Subject: Robot for cleaning full water tanks

Dear all,

We clean industrial water tanks and build our own field equipment. Draining a tank stops the customer's plant and divers are hard to get, so we need a tethered, tracked underwater robot that takes sludge off the floor of a full tank. We will build ten a year.

It works in fresh water down to 15 m, on level floors with weld seams up to 5 mm high. It should clean a strip at least 450 mm wide at 0.12 m/s. The operator ashore must see the pick-up and be able to raise it 100 mm to shake off a blockage. We need 12 m³/h at the end of 30 m of our 1½ inch cam-and-groove hose, 3 m above the water. Some floors are lined; there we want to take at least 60 kg off the tracks from the shore, and put it back. The truck has compressed air. A leak into the main electrics must raise a warning.

The robot goes in through hatches 1.3 m square, and stands no more than 1.05 m high in the truck. Our davit allows 360 kg. It hangs straight down from a spreader at four points, and any diagonal pair must hold it all.

The tether brings 380 V three-phase on a keyed 4-pole plug, and 300 V DC with signals on an 8-pole one, 6.8 kW altogether. A snagged tether must hold what the tracks can pull under water; allow 1100 N. Allow 1000 N for a snagged hose, and a 500 N knock on either flank.

Our workshop does sheet metal, welding and machining. We have no foundry, and will order a mould only for a small piece that repeats many times in each robot.

Regards,
Field equipment manager

# The design

## What the tank asks

Four cases size the robot:

- **Hose.** 12 m³/h in a 38 mm bore runs at 2.9 m/s, a velocity head of 0.44 m. Friction is 0.02 × 30/0.038 × 0.44 = 7 m. With 3 m of lift and about 2 m for fittings, the pump must give 12 m.
- **Grip.** The tracks pull 1100 N under water. Dry, at a friction of 0.8, each can pull 320 × 9.81 × 0.8/2 = 1256 N.
- **Obstacle.** If the pick-up meets a step at full grip, 1100 N acts 365 mm below its pivot: 402 N m.
- **Lifting.** A diagonal pair puts 320 × 9.81/2 = 1570 N on one eye.

## Choosing the layout

| Question | Chosen | Alternative | Why it loses |
|---|---|---|---|
| Where the pump sits | In the robot | Ashore | 7 m friction plus 3 m lift is 10 m of suction, about all the atmosphere gives |
| Running gear | Two tracks; dry, 392 N under a road wheel on a tread of 34 × 108 mm is 107 kPa | Four wheels | 785 N on a patch of 110 × 30 mm is 240 kPa on a lining |
| Pick-up | Screw feeding a central mouth | Nozzle 500 mm wide | With a 10 mm gap, water enters at 0.67 m/s and won't break packed sludge |
| Floor relief | Two inflatable bags | More fixed foam | 60 kg of permanent lift costs about 350 N of grip at a friction of 0.6 |
| Pump mounting | Clamped between the tilting arms | On the chassis | The suction line would have to flex, and a thin hose can collapse under suction |

The pump's catalogue parts weigh 57 kg. Their centre of mass lies near the tilt pivot, so the pump hardly loads the lift. The discharge flexes instead, in a bellows hose.

## Tracks that slip before they stall

Each track has a 48 V torque motor of 1.4 N m at 2400 rpm and an 80:1 strain wave set. That gives 112 N m, or 84 N m after a quarter for losses, at 30 rpm. The 15-tooth sprocket has a pitch radius of 45.8 mm, so the pull is 1830 N, more than the dry grip. Speed is 15 × 19.05 mm × 0.5/s = 0.143 m/s.

At the 125 N m peak the chain pulls 2.73 kN against a working load of 3 kN. The sprocket hangs 42.5 mm outside the outer bearing, and the bearings are 70 mm apart. The outer one takes 2.73 × 112.5/70 = 4.4 kN. The 25 mm shaft sees 2730 × 42.5/1534 = 76 MPa in bending and 125,000/3068 = 41 MPa in torsion, in 420 steel tempered to 800 MPa. The circlip's 23.9 mm groove sees 71 and 47 MPa; fatigue at this notch needs its own sum.

Four road wheels a side carry paired rubber tyres. These roll on the chain's steel top plates, so the plastic shoes are mainly treads. The wheel flanges straddle the chain and guide it. A clip-type connecting link would foul them, so the chain is closed with a riveted link.

## A head that follows the floor

Two arms carry hood, screw and pump. A sealed 6 kN screw actuator lifts them through a bell crank and a link, and gives at least 570 N m. Against it stand the 402 N m, 35 N m from 10 kg of sludge, and the head's own weight, which is still to be worked out. It locks itself to 12 kN. Its rear pin sits in a 30 mm slot, so a rise in the floor can lift the head.

Two 100 mm gauge wheels set the working height. There the flights clear the floor by about 7 mm and the rubber lip just meets it. Fully raised, the lowest point is a gauge wheel, 127 mm up.

The 80 mm screw has opposite flights that feed the middle. A 200 W gearmotor drives it at 17 N m and 100 rpm, and the driver limits a jam to 34 N m. On a sprocket radius of 22.9 mm that is 1.48 kN of chain pull, against 1.6 kN allowed. The chain runs in grease in a closed case. A ball bearing beside each sprocket takes its pull.

## Frame, floats and bags

Two hoops of 25 × 3 mm tube stand in sockets on the welded chassis and carry four slotted rails. Deck, eyes and bag hoops bolt to the rails. Foam hangs high under the deck to keep the robot upright.

Each bag holds 20.6 L in its body and 14.2 L in its ends, so the pair lifts 70 kg. Relief valves open at 0.2 bar.

The tether is lashed to a ribbed mast plate 64 mm above its upper fixing: 70 N m, or 86 MPa at the rib's edge.

## Pieces and how they are made

| Pieces | Material | Process | What it asks of the shape |
|---|---|---|---|
| Chassis, arms, deck, brackets | 304 | Laser-cut, welded | Flat plates; pivot bores reamed after welding |
| Hoops, bumper | 304 tube | Bent | One bend radius, 38 mm |
| Drive housings, covers, seal housings | 304 | Turned | Seats of bearing and seals in line |
| Output shafts, sprockets, drive stub | 420 | Turned, milled; seal tracks on the shafts hardened and ground | Ground lengths kept short |
| Track shoes, 860 a year | PA6-GF30 | Injection-moulded | Draft, no undercuts |
| Tyres, 160 a year | Natural rubber | Moulded | Plain ring, two-part mould |
| Idlers, gauge wheels | Acetal | Turned, idler teeth milled | Cut from rod |
| Chain case, motor housing | 6061-T6 | Milled | Open to the cutter |
| Floats | Closed-cell foam | Routed from both sides | Straight walls, large radii |
| Bags | Coated fabric, soft PVC ends | Welded, vacuum-formed | Draft at the ends' lap |

304 suits fresh water and welds without later coating. Bought parts include the sludge pump (30 m³/h at 15 m, vortex impeller), actuator, motors, reducers, chains, bearings, seals, two lamps, camera and power modules.

## Cables and hoses that must move

The drives' glands point up, ahead of the tracks' rear ends. The screw motor's cable runs along the right arm and crosses near the pivot, where it moves least. Leads between the electronics housing and its lid have service loops, so the lid slides off on two dowels with its modules connected.

The bellows hose works between 115 and 226 mm at its sides and allows 105 to 235 mm. The riser ends in a swivel, so the hose doesn't wind up as the robot turns.

## Building and servicing it

1. Weld chassis, hoops and head; ream the pivots.
2. Build and leak-test the sealed units.
3. Fit wheels and drives, lay the chains on, rivet and tension them.
4. Build the head with screw, motor and pump, and pin it to the chassis.
5. Stand the hoops, add the rails, then lower the deck with its floats.
6. Fit electronics, mast, lamps, bags and cables; test dry, then in a tank.

The screw comes out downward once its two end stubs are drawn. Chain tension is set with a jack screw a side.

## Check against the brief

| Target | Verdict |
|---|---|
| Strip of 450 mm | Met: 526 mm over the flights |
| 0.12 m/s | Met: 0.143 m/s; sludge over about 14 mm deep forces it below 0.12 m/s |
| Seams of 5 mm | To be tested; flights clear the floor by about 7 mm |
| Raise pick-up 100 mm | Met: 127 mm at the lowest point |
| See the pick-up | Not fully met: the screw motor hides part of the hood's left front edge from the camera, which must move or be joined by a second; then to be tested in dirty water |
| 12 m³/h ashore | To be tested with sludge; needs 12 m, pump rated 15 m |
| 60 kg off the tracks, and back | Lift met: 70 kg; letting the air out through the same tube is to be tested |
| Hatch 1.3 × 1.3 m | Met: 1107 mm over the guard screws, 1170 mm with the head raised |
| Height 1.05 m | Met: 910 mm |
| 360 kg | Met: 320 kg; with 10 kg of sludge, 30 kg is left for spreader and slings |
| Two eyes hold it | Met: 1570 N on eyes rated 2250 N; rail lugs at 99 MPa |
| 15 m depth | To be tested; box wall 0.15 × 126²/(2 × 4²) = 74 MPa, shaft seals made for 5 bar |
| Leak warning | Met in electronics housing and track drives; the pump, actuator, screw motor, lamps and camera have no probe, and the buyer must say whether any of them count as main electrics |
| 6.8 kW | Met without reserve: 4.4 kW pump input plus 300 V × 8 A |
| Tether plugs, hose coupling | Met: keyed 4-pole and 8-pole plugs, 1½ inch cam-and-groove nipple |
| Tether 1100 N | To be tested: 86 MPa in the mast, but the hoops' legs see 1100 × 552/4 = 152 N m each, about 150 MPa, only if all four share the load; two alone would see 297 MPa, over 304's proof stress of about 210 MPa, so calculate the sharing first and brace the legs if it falls short |
| Hose 1000 N | To be tested; about 36 MPa in the brackets, welds not included; these must be calculated before release |
| Flank 500 N | To be tested; guard plate 160 MPa of about 210, bag hoops not proven until their bending is worked out |
| Ten a year, own workshop | Met for sheet metal, welding and machining, with moulds ordered for shoes and tyres; hardening, anodising, vacuum-forming and the circuit board go outside |

These weak spots remain:

- Along a side wall about 290 mm stays uncleaned; the robot must face the wall to reach it. This stays open until the buyer agrees.
- At full speed the screw, running full, clears a layer of only 12 mm. Deeper sludge means slower travel, so we must ask how deep it lies.
- The tracks have no brake, so floors must be level.
- The 125 N m peak exceeds the reducer's 118 N m rating, and the model sets no limit on its duration yet. Either the maker's peak rating covers it, or the driver's limit must come down to 118 N m.
- The pump can't deliver its rated 30 m³/h through a 38 mm hose.

design.py (build123d, millimetres) builds the pieces and their assembly, and ends with product, the parts list, where each made piece names the folder of its shop programs. Its other words: bodies: what moves as one, the first standing still; joins: how the copies of a body hold; joints: a tree, each at 0 in the pose drawn; stops: copies that meet at the end of a range; loops: pins that close a linkage; couples: gears, screws, belts and cables; rolls: how it runs on the floor; cables: drawn only; order: each copy with the way it comes from, and how far; show: about six seconds of the product at work; along: threaded on before the wire is fixed; slings: cloth or cord fast to two bodies; yearly: how many are made in a year; spec: the ratings, loads, sizes and flows of such a product; drives: what moves each axis; tools: tool points with their payload; unit: two parts of one bought reducer or screw. Part 1 of 5:

FILE: design.py
"""Tracked underwater cleaning robot. The front looks toward -y, the robot's left side toward +x."""
import math
from functools import cache

from build123d import *


SIDES = (1, -1)  # left, right

# Chassis
FRAME_X, FRAME_T = 156, 12  # inner face and thickness of a side frame
FRAME_OUT = FRAME_X + FRAME_T
FRAME_BOTTOM, FRAME_WAIST, FRAME_NOSE, FRAME_TAIL = 30, 205, -386, 350
FLOOR_Z, FLOOR_T, FLOOR_FRONT, FLOOR_REAR = 34, 12, -285, 258
FLOOR_TOP = FLOOR_Z + FLOOR_T
WEB_T, GUSSET_Y, BULKHEAD_Y, BULKHEAD_H = 12, -173, 151, 75
SKID_GAP, NOSE_SKID, TAIL_SKID = 60, (Vector(-303, 43), 117.5, 128), (Vector(268, 37), 66, 48)  # lower edge, length, slope; the nose skids' upper ends stop the arms
SKID_NOTCH = (30, 68)  # a gauge wheel swings into it
SOCKET_D, SOCKET_SEAT, SOCKET_TOP, SOCKET_FORK, SOCKET_DEPTH, SOCKET_BOLT_Z = 35, 240, 308, 20, 60, 264

# Road wheels on urethane suspension bushes
WHEEL_D, WHEEL_PITCH, WHEEL_FIRST = 132, 162, -254
WHEEL_YS = [WHEEL_FIRST + k * WHEEL_PITCH for k in range(4)]
HUB_D, HUB_L, TYRE_W = 72, 102, 35
HUB_FLANGE_D, HUB_GROOVE_W = 108, 24  # two flanges straddle the chain and guide it; the tyres alone carry the robot
TRACK_X = 243  # middle of a track
HUB_X = TRACK_X - HUB_L / 2
AXLE_D, JOURNAL_D, COLLAR_D, WHEEL_PLAY = 30, 25, 35, 0.3  # the play lies at each end of a hub
SLEEVE_D, SLEEVE_BORE, SLEEVE_L, SLEEVE_X = 55, 45, 100, 80
BUSH_L, BUSH_FLANGE_D, BUSH_FLANGE_T, WASHER_T = 38, 50, 3, 3
B6205, B6902, B6002, B6904 = (25, 52, 15), (15, 28, 7), (15, 32, 9), (20, 37, 9)  # ball bearings to ISO 15: bore, outside, width
WHEEL_BUSH, AUGER_BUSH = (JOURNAL_D, 28, 35, 1.5, 21.5), (20, 23, 30, 1.5, 16.5)  # water-lubricated, to ISO 3547: bore, outside, flange, its thickness, length
PIVOT_BUSH, LINK_BUSH = (16, 18, 24, 1, 12), (12, 14, 20, 1, 12)  # likewise
HUB_END = WHEEL_BUSH[3] + WHEEL_PLAY  # from a hub's face to the collar or washer beside it

# Tracks: moulded shoes on the steel top plates of a 12B-1 chain (ISO 606), one on the saddle of each outer link
TRACK_CHAIN = dict(pitch=19.05, roller=12.07, inner=11.68, plate=1.9, height=16.1)
TRACK_LINKS, TRACK_PHASE = 86, 1
SADDLE_H, SADDLE_L, SADDLE_W, SADDLE_THREAD = 12.5, 16, 19.3, 5.5  # over the pin line, along, across, length of its thread
TOP_PLATE_L, TOP_PLATE_W, TOP_PLATE_T = 31, 104, 4
SHOE_L, SHOE_W, SHOE_T, SHOE_LIP, SHOE_WEAR, SHOE_BOSS_D = 36, 110, 8.5, 3.5, 2, 14  # the tread wears so far before the screw's head touches
WHEEL_Z = WHEEL_D / 2 + SHOE_T
SPROCKET_TEETH, SPROCKET_Y, SPROCKET_Z = 15, 297, 174  # its teeth pass the rear tyres, and the chain wraps a third of it
IDLER_TEETH, IDLER_Y, IDLER_Z = 12, -333.5, 167
TOOTH_W, SPROCKET_HUB_D, SPROCKET_L, SPROCKET_KEY_L, IDLER_HUB_D, IDLER_L = 11, 51, 36, 32, 44, 42
TOOTH_RELIEF = (2.5, 9)  # a side and down from the tip; ISO 606 gives an arc
GUIDE_L, GUIDE_BOTTOM, GUIDE_T, GUIDE_YS, GUIDE_Z = 480, 162, 10, (-130, 90), 178  # carries the upper run
TAKE_UP, LET_OFF = 26, 4  # the idler's travel from a new, taut chain: forward it takes up more than one shoe
SLIDE_L, SLIDE_T, TENSION_LUG_Y, JACK_L = 44, 15, -292, 70

# Track drive, measured outward from the side frame's inner face
DRIVE_D, DRIVE_L, NOSE_D, NOSE_L = 128, 141, 70, 75
DRIVE_PCD, DRIVE_BOLTS = 100, (80, 100, 150, 210, 260, 280)  # none lies behind the rear tyre
DRIVE_TURN = 90
INNER_BEARING_Z, OUTER_BEARING_Z, FLEX_Z, SPLINE_Z = -33, 37, -42, -65.8
CIRCLIP_Z = OUTER_BEARING_Z + B6205[2]
SEAL_ZS = (CIRCLIP_Z + 2, CIRCLIP_Z + 9)  # before them the sprocket's hub runs in the nose as a grease-packed gap seal
SPLINE_D, SPLINE_W, SPLINE_PCD = 110, 14, 100  # strain wave component set, size 32
CARRIER_Z, CARRIER_L = SPLINE_Z - SPLINE_W, 30
STATOR_D, STATOR_Z, STATOR_L, ROTOR_BORE = 85, -104, 13, 51
FRONT_BEARING_Z, REAR_BEARING_Z, ENCODER_Z = -90, -126, -138
COVER_T, COVER_PCD, COVER_TURN, DRIVE_GLAND_Z, DRIVE_RATIO = 7, 119, 30, -124, 80  # the gland lies midway between two of the cover's screws
WAVE_WASHER_OD, WAVE_WASHER_ID, WAVE_WASHER_T, WAVE_WASHER_HIGH = 27.6, 23, 0.3, 1.4  # at its working height
SEAT_D, SEAT_Z = 22, TRACK_X - FRAME_X - SPROCKET_L / 2

# Strain wave component set, size 32, from its data sheet
STRAIN_WAVE_CUP_OD = 110  # circular spline outer diameter, h7
STRAIN_WAVE_CUP_W = 14  # circular spline width
STRAIN_WAVE_CUP_PCD = 100  # its bolt circle
STRAIN_WAVE_CUP_N = 12  # its screws, class 12.9; some makers drill 16 from size 17 up
STRAIN_WAVE_CUP_HOLE = 5.5  # its screw holes
STRAIN_WAVE_CUP_L = 44  # length over all
STRAIN_WAVE_CUP_PD = 81.28  # pitch diameter of the teeth
STRAIN_WAVE_CUP_BOSS = 52  # output boss diameter
STRAIN_WAVE_CUP_BORE = 26  # output boss bore, H7
STRAIN_WAVE_CUP_BPCD = 40  # output bolt circle
STRAIN_WAVE_CUP_BN = 8  # output screws
STRAIN_WAVE_CUP_BHOLE = 5.5  # output screw holes
STRAIN_WAVE_CUP_P = 6.2  # how far the input hub stands above the circular spline
STRAIN_WAVE_CUP_HUB = 31.4  # input hub diameter
STRAIN_WAVE_CUP_SHAFT = 14  # motor shaft bore, H7
STRAIN_WAVE_CUP_KEY = 5  # keyway width; 0: held by set screws alone
STRAIN_WAVE_CUP_KH = 2.3  # keyway depth in the hub
STRAIN_WAVE_CUP_SET = 4  # set screws in the hub, two at 90 degrees

# Head tilt: arms on a cross pivot, lifted by a link and a bell crank
PIVOT = Vector(-152, 365)  # y, z
TILT = (-11, 20)  # 5 below to 25 above the pose in which the lip touches the floor, with half a degree to spare
WORKING_TILT = -5.8
ARM_X, ARM_T = 119, 10
ARM_FOOT, ARM_KNEE = -510, Vector(-245, 387)
HEEL_ROOT, HEEL_Z = Vector(-445, 157), 95  # an arm's heel reaches down behind the hood to its gauge wheel
GAUGE_AT, GAUGE_D, GAUGE_W, GAUGE_HUB_L, GAUGE_BORE = Vector(-401, 74), 100, 22, 26, 20
BAR, BAR_Y, BAR_Z = 25, -375, 249
LUG_PIN, CRANK_PIN = Vector(BAR_Y, 212), Vector(-250, 135)
LINK_L, CRANK_LONG, CRANK_SHORT, CRANK_BEND = 120, 125, 60, 83
CYLINDER_PIN, HEAD_FLOAT = Vector(42, 88), 30  # this pin bears on the rear end of a slot, so the floor can lift the head
STOP_AT, STOP_D, ACCESS_D = Vector(-20, 168), 25, 30  # the arms meet the stops at 22 degrees; the reamer's way to the crank posts
PIN_D, PIN_GRIP, LINK_T, POST_X = 12, 26.5, 6, 20
STUB_PCD, PIVOT_PLAY, PIN_PLAY, CRANK_PLAY = 40, 0.8, 0.6, 0.8  # end play takes up the welded gaps
SENSORS = {1: Vector(-88, 292), -1: Vector(-70, 247)}  # an arm has left the left one at the top of the range, the right one as the gauge wheels land

# Auger head
AUGER_Y, AUGER_Z, AUGER_D, AUGER_PITCH, AUGER_TURNS = -512, 82, 80, 64, 4
CORE_D, CORE_L, FLIGHT_T, FLIGHT_SPAN, CORE_PIN_X = 30, 535, 3, 356, 236
CORE_BORE, CORE_SEAT, CORE_SEAT_L = 18, AUGER_BUSH[0], 50  # the stubs' seats are reamed in line once the flights are welded on
AUGER_FLOAT = 1  # end play at the idle bearing
FLIGHT_START, FLIGHT_ANGLE = 6, 210
HOOD_W, HOOD_T, HOOD_TOP, HOOD_FRONT, HOOD_REAR, HOOD_BOTTOM, HOOD_R = 570, 4, 141, -542, -464, 50, 6
VISOR_T, VISOR_R, VISOR_Y, VISOR_LAP, VISOR_BOTTOM = 2, 26, -536, 6, 98
STRAP_X, STRAP_W = 140, 20
END_T, END_X = 6, HOOD_W / 2
CASING_D, CASING_L, CASING_PCD = 62, 15, 52  # auger bearing housing
SEALED_D, SEALED_PCD, AUGER_SEAL = 68, 56, (20, 32)  # the housing at the driven end, with two shaft seals to DIN 3760
SPIGOT_L, AUGER_SPIGOT_D, MOTOR_SPIGOT_D = 10, 42, 40  # they reach through the drive plate and hold a ball bearing beside each sprocket
AUGER_SEAT_D, MOTOR_SEAT_D = B6904[1] - 0.02, B6002[1] + 0.04  # the auger's bearing is pressed in, N7; the motor's finds its line on the shaft and is bonded
LIP_T, LIP_Z, LIP_H, LIP_SCREW_Z = 6, 30, 46, 64
LIP_SCREW_XS = [100 * k - 250 for k in range(6)]
HEAD_CHAIN = dict(pitch=9.525, roller=6.35, inner=5.72, plate=1.2, height=8.2)  # 06B-1 to ISO 606
HEAD_TEETH, HEAD_LINKS, HEAD_CHAIN_X, HEAD_SLACK = 15, 46, 303, 0.5
MOTOR_Z = AUGER_Z + (HEAD_LINKS - HEAD_TEETH) / 2 * HEAD_CHAIN["pitch"] - HEAD_SLACK
MOTOR_SQUARE, MOTOR_BORE, MOTOR_BOLTS, GEARMOTOR_PCD = 82, 66, 62, 52
MOTOR_FLANGE_T, MOTOR_CAN_L, MOTOR_CAP_T, MOTOR_SEALS_L = 18, 153, 18, 14.5
FACE_GROOVE, SINK_L = (70, 76.8, 2), 66  # inside, outside and depth for a 2.5 cord; the motor's heat sleeve
CASE_W, CASE_FLANGE_W, CASE_H, CASE_WALL, CASE_FLOOR = 64, 82, 40, 3, 8
GREASE_AT = Vector(AUGER_Y + 24, 130)  # over the chain's rear strand
HEAD_BOW, SLIPPER_D, SLIPPER_T, SLIPPER_SEAT, SLIPPER_SCREW_L = 7, 20, 8, 4.5, 40  # a slipper bows the slack rear strand inward
CASE_BAY, CASE_BOSS = (37, 12, 22), (48, 15, 25)  # reach from the shafts, half length, height: the slipper backs off into the bay, clear of a straight chain
VENT_Z = -38  # along the motor housing: the screw that shuts its leak-test hole

# Pump and pipes
PUMP_Y, PUMP_Z, VOLUTE_D, SHELL_D, PUMP_L = -322, 306, 224, 160, 470
STAR_T, STAR_R, STAR_W, STAR_EAR = 6, 88, 26, 46
PIPE_D, PIPE_WALL, ELBOW_R, PIPE_Y = 50, 2, 75, -503
MOUTH_D, FOOT_T, FOOT_SIZE, FOOT_BOLTS, PIPE_COLLAR_L = 46, 8, (86, 66), (68, 38), 10
GASKET_T, GASKET_SET = 1.5, 1.25  # flat gaskets free and squeezed
SADDLE_YS, MOUNT_DROP, CLAMP_SPAN, CRADLE_T = (-140, 50), 38, 198, 20  # the pump's centre of mass lies between the cradles
RISER_TOP, RISER_LEAN, NECK_END = Vector(0, -173, 740), 12, 298
NIPPLE_L, SWIVEL_D, SWIVEL_CAP_T, SWIVEL_L, SWIVEL_PCD = 52, 75, 6, 30, 66
TAIL_D, TOP_TAIL_D, TAIL_L, BEAD, CUFF_WALL = 50, 63, 26, 2, 5  # hose tails on the pump and on the swivel; a bead is so much thicker
SWIVEL_FLAT, COUPLER_R = 33, 55  # room for the cam ears of a coupler
HOSE_DS, HOSE_WALL, HOSE_STEP, HOSE_BAND = (56, 62, 70), 2, 54, 86  # from the pump upward; step and band lie so far under the upper cuff
BRACKET_X, BRACKET_T, BRACKET_H, BRACKET_RISE = 7, 8, 82, -84  # two of them, with a tie rod between, reach back across both of the deck's ribs

# Upper frame
TUBE_D, TUBE_WALL, TUBE_R = 25, 3, 38
HOOP_X, HOOP_Y, HOOP_TOP, HANDLE_Y = 162, 207, 777, -378
HOOP_FOOT = SOCKET_TOP - SOCKET_DEPTH
RAIL, RAIL_L, RAIL_X, RAIL_TOPS, RAIL_LIP, CAP_T = 40, 440, 205, (318, 714), 4.5, 3  # 40 x 40 profile, slot 8
LUG_T, LUG_SCREWS = 8, (182, 207)
EYE_Y, EYE_PLATE_L, EYE_PLATE_T, EYE_SCREW = 141, 56, 20, 20
DECK_Z, DECK_T, DECK_W, DECK_FRONT, DECK_REAR, DECK_TAB, DECK_SCREW_Y = RAIL_TOPS[1], 6, 256, -240, 211, 110, 42
NOTCH_W, NOTCH_END, PANEL_SIZE, PANEL_Y, PANEL_T = 120, -112, (166, 122), 39, 5
RIB_Y, RIB_T, RIB_H, RIB_END_H = 33, 8, 40, 12  # two ribs under the deck take the hose's pull to the rails
FLOAT_W, FLOAT_FRONT, FLOAT_REAR, FLOAT_T, FLOAT_SLOT, FLOAT_SLOT_END = 270, -262, 190, 88, 100, -118
FLOAT_KERF, FLOAT_GROOVE, FLOAT_RECESS = 42, (22, RIB_H + 2), (2 * COUPLER_R + 14, 35)  # room in the top float for the brackets, the ribs and a coupler
FLOAT_Z, TIE_YS = DECK_Z - 3 * FLOAT_T, (-45, 140)
TEE_AT, TEE_LUG = Vector(0, 195, DECK_Z + DECK_T), Vector(12, -12)  # its screw lies ahead of the hoop
CLAMP_X, CLAMP_W, CLAMP_SCREWS, MAST_BAR_D, MAST_BAR_AT = 52, 22, (-19, 41), 30, Vector(22, 19)
MAST_W, MAST_T, MAST_Z, MAST_TOP, MAST_FLAT, LASHING_Z = 50, 6, 734, 910, 12.5, 860
MAST_FOOT_Z, MAST_PAD_H, MAST_RIB_H = 746, 16, 18  # its foot is screwed to the carrier plate, so that the tether can't turn it; a rib stiffens its back
BUMPER_X, BUMPER_Z, BUMPER_Y = 135, 380, 524

# Lift bags
BAG_X, BAG_Z, BAG_R, BAG_BODY, BAG_LAP, BAG_DOME, CLOTH_T = 374, 496, 157, 270, 15, 145, 1
BAG_END_T, BAG_END_DRAFT = 1.8, 3  # soft PVC without a weave, as drawn from 3 mm sheet
ROD_D, ROD_Y, ROD_START, PORT_Y, PORT_ANGLE, PORT_HOLE = 10, 125, 222, 42, 16, 18.4
ROD_R = BAG_R + ROD_D / 2
LOOP_ANGLE, LOOP_L, LOOP_W = 20, 30, 44
BLOCK_L, BLOCK_W, BLOCK_H, BLOCK_SCREW = 78, 45, 30, 13
GUARD_L, GUARD_H, GUARD_T, GUARD_Z, GUARD_SCREW, GUARD_BAR_T = 328, 130, 3, 504, 48, 6
GUARD_X = BAG_X + ROD_R + ROD_D / 2 + GUARD_BAR_T

# Lamp bar
LAMP_BAR_Y, LAMP_BAR_Z, LAMP_BAR_D, LAMP_PITCH, LAMP_TILT = -418, 572, 20, 149, 30
STAY_D, STAY_X, STAY_END, STAY_FLAT = 16, 188, -153, 8
STAY_EYE, STAY_SLEEVE_D, STAY_SLEEVE_L, STAY_SLEEVE_END = 12, 21, 50, 65
POD_D, POD_L, POD_LID_T, POD_BAR, POD_PORT, POD_SEAT, POD_PCD = 62, 58, 4, 42, 17, 28.5, 54
STAY_CLAMP_H, STAY_CLAMP_W, STAY_CLAMP_RISE = 40, 50, 8

# Electronics housing
CARRIER_T, BOX_W, BOX_H, BOX_R, BOX_WALL, BOX_L, BOX_Z = 12, 250, 280, 36, 4, 126, 584
BOX_Y = HOOP_Y + TUBE_D / 2 + CARRIER_T
BOX_BASE_T, RIM_T, RIM_W, LID_T = 12, 13, 24, 12  # the rim is faced to this after welding
RIM_PLATE, EAR_U, EAR_RELIEF = 15, 131, 2.5  # the rim's ears keep the plate's thickness, and the lid's are relieved for them
DOWEL_U, DOWEL_D, DOWEL_L, HANDLE_SPAN, HANDLE_FOOT, TEST_PORT_U = 139, 10, 80, 120, 8, -92  # the lid slides on two dowels until its modules are clear of the rim
LID_CORD, LID_GROOVE_W, LID_GROOVE_DEPTH, LID_GROOVE_INSET = 3, 4, 2.3, 16
RIM_Z = BOX_BASE_T + BOX_L
LID_Z = RIM_Z + RIM_T
BOX_EARS = [(u * 141, v * 90) for u in SIDES for v in SIDES]
LID_SCREWS = [(u * 119, v) for u in SIDES for v in (-105, -35, 35, 105)] + [(u, v * 134) for v in SIDES for u in (-70, 0, 70)]
LOW_PORTS, PUMP_PORT = [(u, w) for w in (45, 100) for u in (-69, -23, 23, 69) if (u, w) != (69, 45)], (69, 45)  # across, from the base
LEAD_PORTS, LEAD_TURNS, LAMP_PORTS = [(74, 36), (40, 60)], (26, 15), [(66, 105), (28, 112)]
DRIVER_US, MODULE_V, MODULE_SCREW, SUPPLY_U, RELAY_U = (-72, -24, 24, 72), 56, 44, -38, 62
FUSES_AT, CHOPPER_AT = Vector(-40, 82), Vector(0, -80)
EARTH_WASHER_T, EARTH_U, EARTH_VS = 0.5, 90, (88, 45, 0, -45)  # both supply leads, the lid and the pump each have an earth screw
BOARD_SIZE, BOARD_HOLES, BOARD_T, STANDOFF_L = (140, 90), (130, 80), 1.6, 10
TERMINALS = {"supply": (-50, 38), "tether": (-20, 38), "left lamp": (45, 38), "right lamp": (15, 38), "camera": (-45, -38), "raised": (-15, -38), "lowered": (15, -38), "drivers": (48, -38),
             "relay": (61, 12), "leak probe": (-61, -12)}  # on the board

# Grease nipple M6, DIN 71412 A, from its data sheet
GREASE_NIPPLE_D = 6  # thread, major diameter
GREASE_NIPPLE_DEEP = 5.5  # length of the thread
GREASE_NIPPLE_AF = 7  # hexagon, across flats
GREASE_NIPPLE_BODY = 3  # height of the hexagon
GREASE_NIPPLE_ANGLE = 0  # the head's lean from the thread's axis
GREASE_NIPPLE_Z = 3  # height at which the head's axis leaves the thread's
GREASE_NIPPLE_OUT = 0  # along the head's axis to its foot
GREASE_NIPPLE_HEAD = 6.5  # diameter of the head's bead, which the coupler grips

# Crimp ring terminal M4, from its data sheet
RING_TERMINAL_HOLE = 4.3  # hole in the ring
RING_TERMINAL_B = 8.5  # ring's outer diameter
RING_TERMINAL_T = 0.8  # ring thickness
RING_TERMINAL_F = 7.8  # from the stud's axis to the sleeve
RING_TERMINAL_H = 10.5  # sleeve length
RING_TERMINAL_BARREL = 4.0  # barrel's outer diameter; its bore is BARREL - 2 T
RING_TERMINAL_BARRELL = 4.8  # barrel length
RING_TERMINAL_SLEEVE = 4.9  # sleeve diameter before crimping

# Cable ties 4.8 x 200, from their data sheet
AUGER_CABLE_D, PUMP_CABLE_D = 8, 11  # the cables that they are drawn round; the pump's is H07RN8-F 4G1.5
CABLE_TIE_W = 4.8  # strap width
CABLE_TIE_T = 1.3  # strap thickness
CABLE_TIE_HEAD_L = 8  # head length, along the strap
CABLE_TIE_HEAD_W = 10.6  # width over all, across the head or its screw eye
CABLE_TIE_HEAD_H = 5.6  # head height, outward from the bundle
CABLE_TIE_HOLE = 5.3  # screw hole in the eye, 0 without one
CABLE_TIE_EYE_T = 1.9  # thickness of the eye, 0 without one
HIGH_TIE_ZS, LOW_TIE_ZS, BUMPER_TIE_Y = (648, 630), (334, 347), 284  # on the legs and the bumper
ARM_TIE, PUMP_TIE = Vector(-205, 370), Vector(52, -256)  # screws on the right arm and on the carrier plate

# ISO metric coarse threads: pitch, clearance hole, hexagon across flats, key of a socket head
THREAD = {3: (0.5, 3.4, 5.5, 2.5), 4: (0.7, 4.5, 7, 3), 5: (0.8, 5.5, 8, 4), 6: (1, 6.6, 10, 5), 8: (1.25, 9, 13, 6), 10: (1.5, 11, 16, 8), 12: (1.75, 13.5, 18, 10)}
GLAND_THREAD, BIG_THREAD, GLAND_PITCH = 16, 20, 1.5  # M16 x 1.5 and M20 x 1.5 cable entries
UP, DOWN = (Align.CENTER, Align.CENTER, Align.MIN), (Align.CENTER, Align.CENTER, Align.MAX)
FLIP = Rot(180, 0, 0)


# Modelling helpers

def polar(radius, angle):
    return Vector(radius * math.cos(math.radians(angle)), radius * math.sin(math.radians(angle)))


def heading(vector):
    return math.degrees(math.atan2(vector.Y, vector.X))


def at(point, z=(0, 0, 1), x=None):
    """A place whose z axis points along z."""
    return Plane(tuple(point), x_dir=x, z_dir=z).location


def outward(side, x, y, z):
    """A place on one side of the robot, z pointing outward and y up."""
    return at((side * x, y, z), (side, 0, 0), (0, side, 0))


def across(x, spot=Vector()):
    """A place in the side view: x rearward, y up, z to the robot's left."""
    return at((x, spot.X, spot.Y), (1, 0, 0), (0, 1, 0))


def upright(side, x, thickness, spot=Vector()):
    """The place of a plate drawn in the side view, whose inner face lies x from the middle."""
    return across(x if side > 0 else -x - thickness, spot)


def ring_of(count, diameter, z=0, start=0):
    return [Pos(polar(diameter / 2, start + 360 * k / count)) * Pos(0, 0, z) for k in range(count)]


def corners(width, height, z=0):
    return [Pos(u * width / 2, v * height / 2, z) for u in SIDES for v in SIDES]


def outline(*points, plane=Plane.XY):
    """A sketch through points (x, y) or (x, y, corner radius)."""
    with BuildSketch(plane) as sketch:
        with BuildLine():
            Polyline(*[tuple(p)[:2] for p in points], close=True)
        make_face()
        for p in points:
            if isinstance(p, tuple) and len(p) > 2:
                fillet(sketch.vertices().sort_by_distance(p[:2])[0], p[2])
    return sketch.sketch


def section(*points):
    """Half the section of a turned piece, through points (diameter, z) or (diameter, z, chamfer)."""
    spots, line = [Vector(p[0] / 2, p[1]) for p in points], []
    for k, p in enumerate(points):
        ends = (spots[k - 1], spots[(k + 1) % len(spots)])
        line += [spots[k] + (end - spots[k]).normalized() * p[2] for end in ends] if len(p) > 2 else [spots[k]]
    return outline(*line, plane=Plane.XZ)


def o_groove(diameter, start, end):
    """Section points of the groove for a 2.5 cord in a spigot: 2 deep."""
    return (diameter, start), (round(diameter) - 4, start), (round(diameter) - 4, end), (diameter, end)


def drilled(d, depth):
    Cylinder(d / 2, depth, align=DOWN, mode=Mode.SUBTRACT)


def tapped(d, depth):
    """A blind thread, drilled three pitches deeper."""
    drilled(d, depth)
    drilled(round(d - THREAD[d][0] + 0.01, 1), depth + 3 * THREAD[d][0])


def cleared(d, depth):
    drilled(THREAD[d][1], depth)


def sunk(d, depth):
    """A clearance hole with the 90 degree seat of ISO 10642."""
    cleared(d, depth)
    Cone(d / 2, 1.12 * d, 0.62 * d, align=DOWN, mode=Mode.SUBTRACT)


def hexagon(flats, height):
    bevel = min(0.08 * flats, height / 4)
    with BuildPart() as part:
        with BuildSketch():
            RegularPolygon(flats / 2, 6, major_radius=False)
        extrude(amount=height)
        revolve(section((0, 0), (1.16 * flats, 0, bevel), (1.16 * flats, height, bevel), (0, height)), Axis.Z, mode=Mode.INTERSECT)
    return part.part


def plain_ring(outer, inner, height):
    with BuildPart() as ring:
        Cylinder(outer / 2, height, align=UP)
        Hole(inner / 2)
    return ring.part


# Chains

def pitch_radius(chain, teeth):
    return chain["pitch"] / 2 / math.sin(math.pi / teeth)


def chain_pins(chain, wheels, links, phase=0, slack=False):
    """The pins of a chain that runs anticlockwise round wheels (centre, pitch radius). Its slack lies in the first strand."""
    pitch, stretches = chain["pitch"], []
    pairs = list(zip(wheels, wheels[1:] + wheels[:1]))
    leaves = [heading(b - a) - math.degrees(math.acos((r - s) / (b - a).length)) for (a, r), (b, s) in pairs]
    for k, ((a, r), (b, s)) in enumerate(pairs):
        wrap = (leaves[k] - leaves[k - 1]) % 360
        start, end = a + polar(r, leaves[k]), b + polar(s, leaves[k])
        stretches.append((wrap / math.degrees(2 * math.asin(pitch / 2 / r)), lambda f, a=a, r=r, k=k, wrap=wrap: a + polar(r, leaves[k - 1] + f * wrap)))
        stretches.append(((end - start).length / pitch, lambda f, start=start, end=end: start + (end - start) * f))
    if slack:
        stretches[1] = (stretches[1][0] + links - sum(length for length, _ in stretches), stretches[1][1])
    pins, total = [], sum(length for length, _ in stretches)
    for k in range(links):
        left = (k + phase) % links * total / links
        for length, spot in stretches:
            if left <= length:
                pins.append(spot(left / length))
                break
            left -= length
    return pins


def link_places(pins):
    """The middle of each link, x along the chain and y toward its inside."""
    return [Location((a + b) / 2, (0, 0, heading(b - a))) for a, b in zip(pins, pins[1:] + pins[:1])]


def gap_angle(pins, centre, radius):
    """Where a sprocket's tooth gap stands to take the chain."""
    seated = [p for p in pins if abs((p - centre).length - radius) < 1e-3]
    return heading(seated[len(seated) // 2] - centre)


def roller_chain(chain, pins):
    links, inner, plate = link_places(pins), chain["inner"] / 2, chain["plate"]
    with BuildPart() as loop:
        with BuildSketch(Plane.XY.offset(-inner)):
            with Locations(*pins):
                Circle(chain["roller"] / 2)
        extrude(amount=2 * inner)
        for row, places in enumerate((links[1::2], links[::2])):  # inner plates, outer plates
            with BuildSketch(Plane.XY.offset(inner + row * plate), Plane.XY.offset(-inner - (row + 1) * plate)):
                with Locations(*places):
                    SlotCenterToCenter(chain["pitch"], chain["height"] - 0.4 * row)
            extrude(amount=plate)
    return loop.part


def toothed_disc(chain, teeth):
    """The outline of a sprocket to ISO 606, a tooth gap on +x."""
    radius, seat = pitch_radius(chain, teeth), 0.505 * chain["roller"] + 0.2
    tip = radius + 0.22 * chain["pitch"]
    flank = Vector(radius, 0) + polar(seat, 118)
    crest = polar(tip, 0.8 * 180 / teeth)
    with BuildSketch() as disc:
        with BuildLine():
            for k in range(teeth):
                spot = lambda p, mirrored=1, step=0: Vector(p.X, mirrored * p.Y).rotate(Axis.Z, 360 * (k + step) / teeth)
                Line(spot(crest, -1), spot(flank, -1))
                ThreePointArc(spot(flank, -1), spot(Vector(radius - seat, 0)), spot(flank))
                Line(spot(flank), spot(crest))
                Line(spot(crest), spot(crest, -1, 1))
        make_face()
    return disc.sketch


def tooth_blank(teeth, length):
    """Section points of the turned disc from which a track sprocket's teeth are cut, in the middle of its hub."""
    tip, (side, down) = 2 * (pitch_radius(TRACK_CHAIN, teeth) + 0.22 * TRACK_CHAIN["pitch"] + 0.2), TOOTH_RELIEF
    low, high = (length - TOOTH_W) / 2, (length + TOOTH_W) / 2
    return (40, low), (tip - 2 * down, low), (tip, low + side), (tip, high - side), (tip - 2 * down, high), (40, high)


def track_teeth(teeth, length):
    with BuildPart() as ring:
        extrude(toothed_disc(TRACK_CHAIN, teeth), amount=length)
        revolve(section(*tooth_blank(teeth, length)), Axis.Z, mode=Mode.INTERSECT)
    return ring.part


def bowed(pin):
    """The auger chain's rear strand gives way to the slipper."""
    reach = (MOTOR_Z - AUGER_Z) / 2
    share = min(1, max(0, (reach - abs(pin.Y - SLIPPER_Z)) / (reach - SLIPPER_D / 2)))
    return pin - Vector(HEAD_BOW * share * (pin.X > AUGER_Y), 0)


SPROCKET_AT, IDLER_AT = Vector(SPROCKET_Y, SPROCKET_Z), Vector(IDLER_Y, IDLER_Z)
SPROCKET_R, IDLER_R, HEAD_R = pitch_radius(TRACK_CHAIN, SPROCKET_TEETH), pitch_radius(TRACK_CHAIN, IDLER_TEETH), pitch_radius(HEAD_CHAIN, HEAD_TEETH)
TRACK_PINS = chain_pins(TRACK_CHAIN, [*((Vector(WHEEL_YS[k], WHEEL_Z), WHEEL_D / 2 - SADDLE_H) for k in (0, 3)), (SPROCKET_AT, SPROCKET_R), (IDLER_AT, IDLER_R)], TRACK_LINKS, TRACK_PHASE)
SADDLES = [link * Pos(0, -SADDLE_H) * Rot(90, 0, 0) for link in link_places(TRACK_PINS)[::2]]  # z points out of the loop
AUGER_AT, MOTOR_AT = Vector(AUGER_Y, AUGER_Z), Vector(AUGER_Y, MOTOR_Z)
SLIPPER_Y, SLIPPER_Z = AUGER_Y + HEAD_R - HEAD_BOW + HEAD_CHAIN["height"] / 2, (AUGER_Z + MOTOR_Z) / 2
HEAD_PINS = [bowed(pin) for pin in chain_pins(HEAD_CHAIN, [(AUGER_AT, HEAD_R), (MOTOR_AT, HEAD_R)], HEAD_LINKS, slack=True)]
CASE_X = END_X + END_T + GASKET_SET

# The tilt linkage as it stands
REACH = (LUG_PIN - CRANK_PIN).length
CRANK_ANGLE = heading(LUG_PIN - CRANK_PIN) + math.degrees(math.acos((CRANK_LONG**2 + REACH**2 - LINK_L**2) / (2 * CRANK_LONG * REACH)))
KNEE_PIN, ROD_PIN = CRANK_PIN + polar(CRANK_LONG, CRANK_ANGLE), CRANK_PIN + polar(CRANK_SHORT, CRANK_ANGLE + CRANK_BEND)

# The suction pipe: stub, elbow, slanting tube, elbow, collar; it passes 7 over the cross bar
STUB_Y, FOOT_Z = PUMP_Y - GASKET_SET - STAR_T, HOOD_TOP + GASKET_SET
SLANT_DROP = PUMP_Z - FOOT_Z - FOOT_T - PIPE_COLLAR_L - ELBOW_R
SLANT_L, STUB_L = SLANT_DROP * math.sqrt(2), STUB_Y - PIPE_Y - ELBOW_R - SLANT_DROP
RISER = Pos(RISER_TOP) * Rot(-RISER_LEAN, 0, 0)  # z = 0 at the nipple's mouth
SWIVEL_Z = -NIPPLE_L - SWIVEL_CAP_T


def on(place, x=0, y=0, z=0):
    """A point of a place, in the robot's coordinates."""
    return (place * Pos(x, y, z)).position


# Standard parts

def shank(d, length, top=0):
    return section((0, -length), (d, -length, min(0.6, 0.12 * d)), (d, top), (0, top))


def key_socket(flats, top, depth):
    with BuildSketch(Plane.XY.offset(top - depth)) as socket:
        RegularPolygon(flats / 2, 6, major_radius=False)
    extrude(socket.sketch, amount=depth, mode=Mode.SUBTRACT)


@cache
def make_socket_screw(d, length):  # ISO 4762
    head = {3: 5.5, 4: 7, 5: 8.5, 6: 10, 8: 13}[d]
    with BuildPart() as screw:
        revolve(shank(d, length), Axis.Z)
        revolve(section((0, 0), (head, 0), (head, d, 0.08 * d), (0, d)), Axis.Z)
        key_socket(THREAD[d][3], d, 0.55 * d)
    return screw.part


@cache
def make_button_screw(d, length):  # ISO 7380
    head, height = {3: 5.7, 4: 7.6, 5: 9.5, 6: 10.5, 8: 14}[d], 0.55 * d
    with BuildPart() as screw:
        revolve(shank(d, length), Axis.Z)
        revolve(section((0, 0), (head, 0), (head, 0.15 * height), (0.9 * head, 0.4 * height), (0.45 * head, height), (0, height)), Axis.Z)
        key_socket({3: 2, 4: 2.5, 5: 3, 6: 4, 8: 5}[d], height, 0.6 * height)
    return screw.part


@cache
def make_sunk_screw(d, length):  # ISO 10642
    with BuildPart() as screw:
        revolve(section((0, -length), (d, -length, 0.5), (d, -0.62 * d), (2.24 * d, 0), (0, 0)), Axis.Z)
        key_socket({5: 3, 6: 4}[d], 0, 0.44 * d)
    return screw.part


@cache
def make_hex_screw(d, length):  # ISO 4017
    with BuildPart() as screw:
        revolve(shank(d, length), Axis.Z)
        add(hexagon(THREAD[d][2], {8: 5.3, 10: 6.4, 12: 7.5}[d]))
    return screw.part


@cache
def make_set_screw(d, length):  # ISO 4026
    with BuildPart() as screw:
        revolve(shank(d, length), Axis.Z)
        key_socket(d / 2, 0, 0.5 * d)
    return screw.part


@cache
def make_nut(d):  # ISO 4032
    with BuildPart() as nut:
        add(hexagon(THREAD[d][2], {6: 5.2, 8: 6.8}[d]))
        Hole(d / 2)
    return nut.part


@cache
def make_lock_nut(d):  # ISO 7040
    flats, height = THREAD[d][2], {8: 6.8, 10: 8.4}[d]
    with BuildPart() as nut:
        add(hexagon(flats, height))
        revolve(section((0, height - 1), (0.94 * flats, height - 1), (0.94 * flats, height), (0.8 * flats, height + 0.3 * d), (0, height + 0.3 * d)), Axis.Z)
        Hole(d / 2)
    return nut.part


@cache
def make_tie_rod():  # threaded rod M10
    with BuildPart() as rod:
        revolve(shank(10, 300), Axis.Z)
    return rod.part


@cache
def make_inner_ring(size):
    return plain_ring(size[0] + 0.32 * (size[1] - size[0]), size[0], size[2])


@cache
def make_outer_ring(size):  # with its balls and seals
    inside = size[0] + 0.32 * (size[1] - size[0]) + 0.6
    with BuildPart() as ring:
        revolve(section((inside, 0), (size[1], 0, 0.3), (size[1], size[2], 0.3), (inside, size[2])), Axis.Z)
    return ring.part


@cache
def make_o_ring(bore, cord=2.5):
    with BuildPart() as ring:
        Torus((bore + cord) / 2, cord / 2)
    return ring.part


@cache
def make_shaft_seal(shaft, outside):  # DIN 3760, 7 wide; the open side faces +z
    with BuildPart() as seal:
        revolve(section((shaft + 3, 0), (outside, 0, 0.6), (outside, 7, 0.6), (outside - 3, 7), (outside - 3, 2), (shaft + 4.5, 2), (shaft + 4.5, 6.5), (shaft + 3, 6.5), (shaft, 5.2), (shaft, 4.8), (shaft + 3, 2)), Axis.Z)
    return seal.part


@cache
def make_key(width, length):  # DIN 6885 A
    with BuildPart() as key:
        with BuildSketch():
            SlotOverall(length, width)
        extrude(amount=width)
    return key.part


@cache
def make_circlip():  # DIN 471 25 x 1.2
    with BuildPart() as ring:
        with BuildSketch():
            with Locations((0, 0.6)):
                Circle(14.35)
            with Locations((0, -13.5)):
                Rectangle(12, 4)
            Circle(23.9 / 2, mode=Mode.SUBTRACT)
            Rectangle(4.2, 20, align=(Align.CENTER, Align.MAX), mode=Mode.SUBTRACT)
        extrude(amount=1.2)
    return ring.part


@cache
def make_e_clip(groove, outside, thickness):  # DIN 6799
    with BuildPart() as clip:
        add(plain_ring(outside, groove, thickness))
        Box(0.85 * groove, outside, 4, align=(Align.CENTER, Align.MAX, Align.CENTER), mode=Mode.SUBTRACT)
    return clip.part


@cache
def make_flanged_bush(size):  # ISO 3547; z = 0 under the flange
    bore, outside, flange, thickness, length = size
    with BuildPart() as bush:
        revolve(section((bore, thickness - length), (outside, thickness - length, 0.5), (outside, 0), (flange, 0), (flange, thickness), (bore, thickness, 0.3)), Axis.Z)
    return bush.part


@cache
def make_wave_washer():
    wave, turns = (WAVE_WASHER_HIGH - WAVE_WASHER_T) / 2, range(0, 360, 10)
    edges = [Edge.make_spline([polar(d / 2, a) + Vector(0, 0, wave + wave * math.cos(math.radians(3 * a))) for a in turns], periodic=True) for d in (WAVE_WASHER_ID, WAVE_WASHER_OD)]
    with BuildPart() as washer:
        extrude(Face.make_surface_from_curves(*edges), amount=WAVE_WASHER_T, dir=(0, 0, 1))
    return washer.part


@cache
def make_dowel():  # ISO 2338
    with BuildPart() as pin:
        revolve(section((0, 0), (DOWEL_D, 0, 1), (DOWEL_D, DOWEL_L, 1), (0, DOWEL_L)), Axis.Z)
    return pin.part


@cache
def make_screw_plug():  # DIN 908 M16 x 1.5
    with BuildPart() as plug:
        revolve(section((0, -12), (GLAND_THREAD, -12, 1), (GLAND_THREAD, 0), (21, 0), (21, 3, 0.5), (0, 3)), Axis.Z)
        key_socket(8, 3, 7.5)
    return plug.part


@cache
def make_grease_nipple_nipple():
    lean = math.radians(GREASE_NIPPLE_ANGLE)
    along = (math.sin(lean), 0, math.cos(lean))
    with BuildPart() as nipple:
        Cylinder(GREASE_NIPPLE_D / 2, GREASE_NIPPLE_DEEP, align=(Align.CENTER, Align.CENTER, Align.MAX))
        chamfer(nipple.edges().group_by(Axis.Z)[0], 0.6)
        with BuildSketch():
            RegularPolygon(GREASE_NIPPLE_AF / 2, 6, major_radius=False, rotation=30)  # a flat faces +x
        extrude(amount=GREASE_NIPPLE_BODY)
        with BuildSketch(Plane(origin=(0, 0, GREASE_NIPPLE_Z), x_dir=(along[2], 0, -along[0]), z_dir=(0, -1, 0))):  # half the head
            f = GREASE_NIPPLE_OUT
            Polygon((0, 0), (3, 0), (3, f), (2.45, f + 1.4), (2.45, f + 2.8), (GREASE_NIPPLE_HEAD / 2, f + 3.8), (GREASE_NIPPLE_HEAD / 2, f + 4.9), (1.6, f + 7.5), (0, f + 7.5), align=None)
        revolve(axis=Axis((0, 0, GREASE_NIPPLE_Z), along))
        with Locations(Plane(origin=(0, 0, GREASE_NIPPLE_Z), x_dir=(along[2], 0, -along[0]), z_dir=along).offset(GREASE_NIPPLE_OUT + 7.5)):
            Cylinder(1, 1, mode=Mode.SUBTRACT)
            with Locations((0, 0, -0.9)):
                Sphere(0.9)  # the ball that closes it
        with Locations((0, 0, -GREASE_NIPPLE_DEEP)):
            Cylinder(1.25, GREASE_NIPPLE_DEEP + GREASE_NIPPLE_Z, align=(Align.CENTER, Align.CENTER, Align.MIN), mode=Mode.SUBTRACT)
    return nipple.part


@cache
def make_bridge_handle():
    end = HANDLE_SPAN / 2
    with BuildPart() as handle:
        extrude(outline((-end - 10, 0), (-end - 10, 42, 20), (end + 10, 42, 20), (end + 10, 0), (end - 10, 0), (end - 10, 32, 10), (10 - end, 32, 10), (10 - end, 0), plane=Plane.XZ), amount=10, both=True)
        with Locations(*[(s * end, 0, 42) for s in SIDES]):
            drilled(10, 42 - HANDLE_FOOT)
            cleared(5, 42)
    return handle.part


@cache
def make_spring_pin():  # ISO 8752 6 x 30
    with BuildPart() as pin:
        revolve(section((3.6, -15), (6, -15, 0.7), (6, 15, 0.7), (3.6, 15)), Axis.Z)
    return pin.part


@cache
def make_slot_nut():  # for slot 8, M8; its shoulders lie on z = 0
    with BuildPart() as nut:
        extrude(outline((-6.75, 0), (-6.75, -4), (-4.35, -6.4), (4.35, -6.4), (6.75, -4), (6.75, 0), (3.9, 0), (3.9, 1.2), (-3.9, 1.2), (-3.9, 0), plane=Plane.XZ), amount=10, both=True)
        Hole(4)
    return nut.part


@cache
def make_eye_bolt():  # DIN 580 M10
    with BuildPart() as bolt:
        revolve(section((0, -17), (10, -17, 0.9), (10, 0), (25, 0), (25, 3.6), (5.6, 8), (0, 8)), Axis.Z)
        with Locations((0, 0, 22.5)):
            Torus(17.5, 5, rotation=(90, 0, 0))
    return bolt.part


@cache
def make_gland(thread=6, d=GLAND_THREAD, flats=18, cable=9):  # EN 62444
    with BuildPart() as gland:
        revolve(section((0, -thread), (d, -thread, 0.6), (d, 0), (d - 1, 0), (d - 1, 17), (d - 4, 21), (0, 21)), Axis.Z)
        add(hexagon(flats, 5))
        with Locations((0, 0, 8)):
            add(hexagon(flats, 8))
        Hole(cable / 2 + 0.1)
    return gland.part


@cache
def make_gland_nut(d, flats):
    with BuildPart() as nut:
        add(hexagon(flats, 3))
        Hole(d / 2)
    return nut.part


@cache
def make_ring_terminal_terminal():
    with BuildPart() as terminal:
        with BuildSketch():
            Circle(RING_TERMINAL_B / 2)
            with Locations((RING_TERMINAL_F / 2 - 0.1, 0)):
                Rectangle(RING_TERMINAL_F - 0.2, 0.85 * RING_TERMINAL_BARREL)  # the neck, which runs into the barrel
            Circle(RING_TERMINAL_HOLE / 2, mode=Mode.SUBTRACT)
        extrude(amount=RING_TERMINAL_T)
        with BuildSketch(Plane.YZ.offset(RING_TERMINAL_F - 0.8)):
            with Locations((0, RING_TERMINAL_BARREL / 2)):
                Circle(RING_TERMINAL_BARREL / 2)
                Circle(RING_TERMINAL_BARREL / 2 - RING_TERMINAL_T, mode=Mode.SUBTRACT)
        extrude(amount=RING_TERMINAL_BARRELL)
    return terminal.part


@cache
def make_ring_terminal_sleeve():
    with BuildPart() as sleeve:
        with BuildSketch(Plane.YZ.offset(RING_TERMINAL_F)):
            with Locations((0, RING_TERMINAL_BARREL / 2)):
                Circle(RING_TERMINAL_SLEEVE / 2)
                Circle(RING_TERMINAL_BARREL / 2 + 0.03, mode=Mode.SUBTRACT)
        extrude(amount=RING_TERMINAL_H)
        fillet(sleeve.edges().filter_by(GeomType.CIRCLE).group_by(Axis.X)[-1].sort_by(SortBy.RADIUS)[-1], 0.2)
    return sleeve.part


def tie_reach(d):
    """From a tube's axis to the cable that is tied to it."""
    return (TUBE_D + d) / 2 + 2 * CABLE_TIE_T - 0.3


@cache
def make_crossed_ties(d):
    """One tie round a tube on the z axis; a second, through it, round a cable that runs along y."""
    with BuildPart() as ties:
        with Locations((0, 0, -CABLE_TIE_W / 2)):
            add(plain_ring(TUBE_D + 2 * CABLE_TIE_T, TUBE_D, CABLE_TIE_W))
        with Locations(at((tie_reach(d), -CABLE_TIE_W / 2, 0), (0, 1, 0))):
            add(plain_ring(d + 2 * CABLE_TIE_T, d, CABLE_TIE_W))
        with Locations((-(TUBE_D + CABLE_TIE_HEAD_H) / 2 - 0.1, 0)):
            Box(CABLE_TIE_HEAD_H, CABLE_TIE_HEAD_L, CABLE_TIE_HEAD_L)
    return ties.part


def tie_eye(d):
    """From the screw of a screw-mount tie to its cable."""
    return Vector(d / 2 + CABLE_TIE_HEAD_H + CABLE_TIE_HOLE, 0, (d + CABLE_TIE_T + CABLE_TIE_HEAD_L) / 2)


@cache
def make_cable_tie_tie(d):
    r = d / 2
    with BuildPart() as tie:
        with Locations((-r - CABLE_TIE_T / 2, 0, -r - CABLE_TIE_HEAD_H / 2)):
            Box(CABLE_TIE_HEAD_L, CABLE_TIE_HEAD_W, CABLE_TIE_HEAD_H)
            fillet(tie.edges().filter_by(Axis.Z), CABLE_TIE_HEAD_L / 5)
            fillet(tie.faces().sort_by(Axis.Z)[0].edges(), CABLE_TIE_T / 3)
            Box(CABLE_TIE_T * 2, CABLE_TIE_W + 0.6, CABLE_TIE_HEAD_H, mode=Mode.SUBTRACT)  # the slot for the tail
            Box(CABLE_TIE_T, CABLE_TIE_W, CABLE_TIE_HEAD_H)  # the tail, cut flush
        with BuildSketch(Plane.XZ):  # the strap leaves the head sideways and comes back down into it
            Circle(r + CABLE_TIE_T)
            with Locations((-(r + CABLE_TIE_T) / 2, -(r + CABLE_TIE_T) / 2)):
                Rectangle(r + CABLE_TIE_T, r + CABLE_TIE_T)
            Circle(r, mode=Mode.SUBTRACT)
            with Locations((-r / 2, -r / 2)):
                Rectangle(r, r, mode=Mode.SUBTRACT)
        extrude(amount=CABLE_TIE_W / 2, both=True)
        if CABLE_TIE_HOLE:  # the screw eye below the head, its back flush with the head's side, so that the tail runs along the wall
            with BuildSketch(Plane((-r - CABLE_TIE_T / 2 - CABLE_TIE_HEAD_L / 2, 0, -r - CABLE_TIE_HEAD_H - CABLE_TIE_HOLE), (0, 1, 0), (1, 0, 0))):
                Circle(CABLE_TIE_HOLE)
                with Locations((0, CABLE_TIE_HOLE / 2 + 0.5)):
                    Rectangle(1.4 * CABLE_TIE_HOLE, CABLE_TIE_HOLE + 1)
                Circle(CABLE_TIE_HOLE / 2, mode=Mode.SUBTRACT)
            extrude(amount=CABLE_TIE_EYE_T)
    return tie.part


@cache
def make_standoff():  # M3 x 10, male and female
    with BuildPart() as post:
        add(hexagon(5.5, STANDOFF_L))
        revolve(shank(3, 5), Axis.Z)
        with Locations((0, 0, STANDOFF_L)):
            drilled(3, 7)
    return post.part


@cache
def make_washer(outside, bore, thickness):
    return plain_ring(outside, bore, thickness)


# Chassis

@cache
def make_side_frame():
    tower, seat = 28, 26
    with BuildPart() as frame:
        extrude(outline(
            (FLOOR_FRONT - 10, FRAME_BOTTOM, 20), (FLOOR_REAR + 6, FRAME_BOTTOM, 20), (FRAME_TAIL, 116, 20), (FRAME_TAIL, SOCKET_SEAT, 12),
            (HOOP_Y - seat - 10, SOCKET_SEAT, 15), (HOOP_Y - seat - 45, FRAME_WAIST, 20), (-25, FRAME_WAIST, 30), (PIVOT.X + tower - 4, PIVOT.Y + tower, 24), (PIVOT.X - tower, PIVOT.Y + tower, 24),
            (PIVOT.X - tower, SOCKET_SEAT, 6), (-HOOP_Y - seat - 6, SOCKET_SEAT, 10), (-HOOP_Y - seat - 40, FRAME_WAIST - 8, 20), (FRAME_NOSE, FRAME_WAIST - 8, 20), (FRAME_NOSE, 138, 20)), amount=FRAME_T)
        with BuildSketch():
            with Locations(SPROCKET_AT + Vector(50, 0)):
                SlotCenterToCenter(100, NOSE_D + 0.3)  # the drive slides in from behind
            with Locations(IDLER_AT + Vector((LET_OFF - TAKE_UP) / 2, 0)):
                SlotCenterToCenter(TAKE_UP + LET_OFF, THREAD[12][1])
            with Locations(STOP_AT):
                Circle(STOP_D / 2 + 0.15)
            with Locations(CRANK_PIN):
                Circle(ACCESS_D / 2)
            with Locations(*[(y, WHEEL_Z) for y in WHEEL_YS]):
                Circle(SLEEVE_D / 2 + 0.15)
        extrude(amount=FRAME_T, mode=Mode.SUBTRACT)
        top = Pos(0, 0, FRAME_T)
        with Locations(*[top * Pos(SPROCKET_AT + polar(DRIVE_PCD / 2, a)) for a in DRIVE_BOLTS]):
            cleared(8, FRAME_T)
        with Locations(top * Pos(PIVOT)):
            drilled(25, FRAME_T)
            with Locations(*ring_of(3, STUB_PCD, start=90)):
                drilled(6, FRAME_T)
        with Locations(*[top * Pos(spot) for spot in SENSORS.values()]):
            drilled(12, FRAME_T)  # M12 x 1
    return frame.part


@cache
def make_floor():
    with BuildPart() as floor:
        with BuildSketch():
            with Locations((0, (FLOOR_FRONT + FLOOR_REAR) / 2)):
                Rectangle(2 * FRAME_X, FLOOR_REAR - FLOOR_FRONT)
            with Locations(*[(s * FRAME_X, y) for s in SIDES for y in WHEEL_YS]):
                RectangleRounded(68, 84, 15, mode=Mode.SUBTRACT)  # they drain the floor
        extrude(amount=FLOOR_T)
    return floor.part


NOSE_SKID_W = FRAME_X - SKID_GAP / 2


@cache
def make_nose_skid():
    """x points outward from its inner edge."""
    with BuildPart() as skid:
        with BuildSketch():
            Rectangle(NOSE_SKID_W, NOSE_SKID[1], align=(Align.MIN, Align.MIN))
            with Locations((ARM_X - WHEEL_PLAY - GAUGE_HUB_L / 2 - SKID_GAP / 2, 0)):
                RectangleRounded(SKID_NOTCH[0], 2 * SKID_NOTCH[1], 6, mode=Mode.SUBTRACT)
        extrude(amount=FLOOR_T / 2, both=True)
    return skid.part


@cache
def make_tail_skid():
    with BuildPart() as skid:
        Box(2 * FRAME_X, TAIL_SKID[1], FLOOR_T, align=(Align.CENTER, Align.MIN, Align.MIN))
    return skid.part


@cache
def make_gusset():
    with BuildPart() as gusset:
        extrude(outline((50, 0), (FRAME_X - 14, 0), (FRAME_X, 14), (FRAME_X, 150), (FRAME_X - 20, 150, 6), (50, 18, 6)), amount=WEB_T)
    return gusset.part

@cache
def make_bulkhead():
    with BuildPart() as bulkhead:
        extrude(outline((14 - FRAME_X, 0), (FRAME_X - 14, 0), (FRAME_X, 14), (FRAME_X, FRAME_WAIST - FLOOR_TOP - 10), (FRAME_X - 18, FRAME_WAIST - FLOOR_TOP - 10, 6), (100, BULKHEAD_H, 20),
                        (-100, BULKHEAD_H, 20), (18 - FRAME_X, FRAME_WAIST - FLOOR_TOP - 10, 6), (-FRAME_X, FRAME_WAIST - FLOOR_TOP - 10), (-FRAME_X, 14)), amount=WEB_T)
    return bulkhead.part


@cache
def make_hoop_socket():
    top = SOCKET_TOP - SOCKET_SEAT
    with BuildPart() as socket:
        revolve(section((0, -SOCKET_FORK), (SOCKET_D, -SOCKET_FORK, 1), (SOCKET_D, top, 1), (TUBE_D + 0.3, top, 1), (TUBE_D + 0.3, top - SOCKET_DEPTH), (0, top - SOCKET_DEPTH)), Axis.Z)
        Box(FRAME_T + 0.3, 50, SOCKET_FORK, align=DOWN, mode=Mode.SUBTRACT)  # straddles the side frame
        with Locations(at((SOCKET_D / 2, 0, SOCKET_BOLT_Z - SOCKET_SEAT), (1, 0, 0))):
            cleared(8, SOCKET_D)
    return socket.part


def eye_post(height, eye, foot, thickness, bore):
    """An upright plate with one reamed eye at its origin."""
    with BuildPart() as post:
        extrude(outline((-foot, -height), (foot, -height), (eye, 0), (-eye, 0)), amount=thickness, dir=(0, 0, 1))
        Cylinder(eye, thickness, align=UP)
        Hole(bore / 2)
    return post.part


@cache
def make_crank_post():
    return eye_post(CRANK_PIN.Y - FLOOR_TOP, 18, 26, FRAME_T, 16)


@cache
def make_cylinder_lug():
    height, eye = CYLINDER_PIN.Y - FLOOR_TOP, 17
    with BuildPart() as lug:
        extrude(outline((-HEAD_FLOAT - eye, -height), (45, -height), (eye, eye, 12), (-HEAD_FLOAT - eye, eye, 12)), amount=LINK_T)
        with BuildSketch():
            with Locations((-HEAD_FLOAT / 2 - 0.1, 0)):
                SlotCenterToCenter(HEAD_FLOAT, PIN_D + 0.2)
        extrude(amount=LINK_T, mode=Mode.SUBTRACT)
    return lug.part


@cache
def make_tilt_stop():
    with BuildPart() as stop:
        Cylinder(STOP_D / 2, FRAME_OUT - ARM_X - 1, align=DOWN)
    return stop.part


@cache
def make_tension_lug():
    with BuildPart() as lug:
        extrude(outline((0, -16), (28, -16, 5), (28, 16, 5), (0, 16)), amount=FRAME_T)
        with Locations((SLIDE_T - 4, 0)):
            Hole(4)  # M8
    return lug.part


# Running gear

@cache
def make_suspension_sleeve():
    with BuildPart() as sleeve:
        revolve(section((SLEEVE_BORE, 0, 1), (SLEEVE_D, 0, 1), (SLEEVE_D, SLEEVE_L, 1), (SLEEVE_BORE, SLEEVE_L, 1)), Axis.Z)
    return sleeve.part


@cache
def make_suspension_bush():
    with BuildPart() as bush:
        revolve(section((AXLE_D, -BUSH_L), (SLEEVE_BORE, -BUSH_L, 1), (SLEEVE_BORE, 0), (BUSH_FLANGE_D, 0), (BUSH_FLANGE_D, BUSH_FLANGE_T), (AXLE_D, BUSH_FLANGE_T, 1)), Axis.Z)
    return bush.part


def journal(start, length):
    """Section points from a collar on to the end of an axle, for a hub of this length."""
    end = start + length + 2 * HUB_END
    return (COLLAR_D, start, 0.5), (JOURNAL_D - 0.05, start), (JOURNAL_D - 0.05, end, 1), (0, end)


@cache
def make_wheel_axle():
    """z = 0 at the hub's inner face."""
    inner, collar = SLEEVE_X - BUSH_FLANGE_T + 0.5 - HUB_X, SLEEVE_X + SLEEVE_L + BUSH_FLANGE_T + WASHER_T - HUB_X
    with BuildPart() as axle:
        revolve(section((0, inner), (AXLE_D, inner, 1), (AXLE_D, collar), (COLLAR_D, collar), *journal(-HUB_END, HUB_L)), Axis.Z)
        with Locations(Pos(0, 0, HUB_L + HUB_END), Pos(0, 0, inner) * FLIP):
            tapped(10, 19)
    return axle.part


def hub_bore(length):
    """Section points of the bore that takes a plain bearing at each end, from the top down."""
    return (WHEEL_BUSH[1], length, 0.5), (WHEEL_BUSH[1], 0, 0.5)


@cache
def make_wheel_hub():
    groove = (HUB_L - HUB_GROOVE_W) / 2
    with BuildPart() as hub:
        revolve(section((HUB_D, 0, 1), (HUB_D, TYRE_W), (HUB_FLANGE_D, TYRE_W, 0.5), (HUB_FLANGE_D, groove, 1.5), (HUB_D, groove), (HUB_D, HUB_L - groove), (HUB_FLANGE_D, HUB_L - groove, 1.5),
                        (HUB_FLANGE_D, HUB_L - TYRE_W, 0.5), (HUB_D, HUB_L - TYRE_W), (HUB_D, HUB_L, 1), *hub_bore(HUB_L)), Axis.Z)
    return hub.part


@cache
def make_tyre():
    """80 Shore A: its share of the robot squeezes it 0.6."""
    with BuildPart() as tyre:
        add(plain_ring(WHEEL_D, HUB_D + 0.1, TYRE_W))
        fillet(tyre.edges().filter_by(GeomType.CIRCLE).group_by(SortBy.RADIUS)[-1], 4)
    return tyre.part


@cache
def make_idler():
    with BuildPart() as idler:
        add(track_teeth(IDLER_TEETH, IDLER_L))
        revolve(section((IDLER_HUB_D, 0, 1), (IDLER_HUB_D, IDLER_L, 1), *hub_bore(IDLER_L)), Axis.Z)
    return idler.part


@cache
def make_idler_axle():
    """z = 0 on the side frame."""
    seat = TRACK_X - IDLER_L / 2 - HUB_END - FRAME_OUT
    with BuildPart() as axle:
        revolve(section((0, 0), (40, 0, 1), (40, seat - 10), (COLLAR_D, seat - 7), *journal(seat, IDLER_L)), Axis.Z)
        with Locations((0, 0, seat + IDLER_L + 2 * HUB_END)):
            tapped(10, 19)
        with Locations(FLIP):
            tapped(12, 22)
    return axle.part


@cache
def make_tension_slide():
    with BuildPart() as slide:
        Box(SLIDE_L, 40, SLIDE_T, align=UP)
        Hole(THREAD[12][1] / 2)
    return slide.part


@cache
def make_guide_post():
    length = TRACK_X - GUIDE_T / 2 - FRAME_OUT
    with BuildPart() as post:
        revolve(section((0, 0), (30, 0), (30, length, 1), (0, length)), Axis.Z)
        with Locations((0, 0, length)):
            tapped(10, 16)
    return post.part


def guide_top(y):
    """Just under the rollers of the upper run."""
    front, rear = IDLER_AT + Vector(0, IDLER_R), SPROCKET_AT + Vector(0, SPROCKET_R)
    return front.Y + (rear.Y - front.Y) * (y - front.X) / (rear.X - front.X) - TRACK_CHAIN["roller"] / 2 - 0.2


@cache
def make_track_guide():
    ends = [(sum(GUIDE_YS) / 2 + s * GUIDE_L / 2, s) for s in SIDES]
    with BuildPart() as guide:
        extrude(outline(*[point for y, s in ends for point in ((y, GUIDE_BOTTOM, 5), (y, guide_top(y) - 8, 5), (y - 30 * s, guide_top(y - 30 * s), 40))[::s]]), amount=GUIDE_T)
        with Locations(*[(y, GUIDE_Z) for y in GUIDE_YS]):
            Hole(THREAD[10][1] / 2)
    return guide.part


@cache
def make_track_chain():
    with BuildPart() as saddle:
        Box(SADDLE_L, SADDLE_W, SADDLE_H - 5, align=DOWN)
        with Locations((0, 0, -4)):
            Box(SADDLE_L, TRACK_CHAIN["inner"] + 2 * TRACK_CHAIN["plate"], SADDLE_H, align=DOWN, mode=Mode.SUBTRACT)
        Cylinder(4.5, SADDLE_THREAD, align=DOWN)
        Box(TOP_PLATE_L, TOP_PLATE_W, TOP_PLATE_T, align=UP)
        Hole(2.5)  # M5
        with Locations((0, 0, TOP_PLATE_T)):
            drilled(SHOE_BOSS_D + 0.4, TOP_PLATE_T)
    with BuildPart() as chain:
        add(roller_chain(TRACK_CHAIN, TRACK_PINS))
        with Locations(*SADDLES):
            add(saddle.part)
    return chain.part
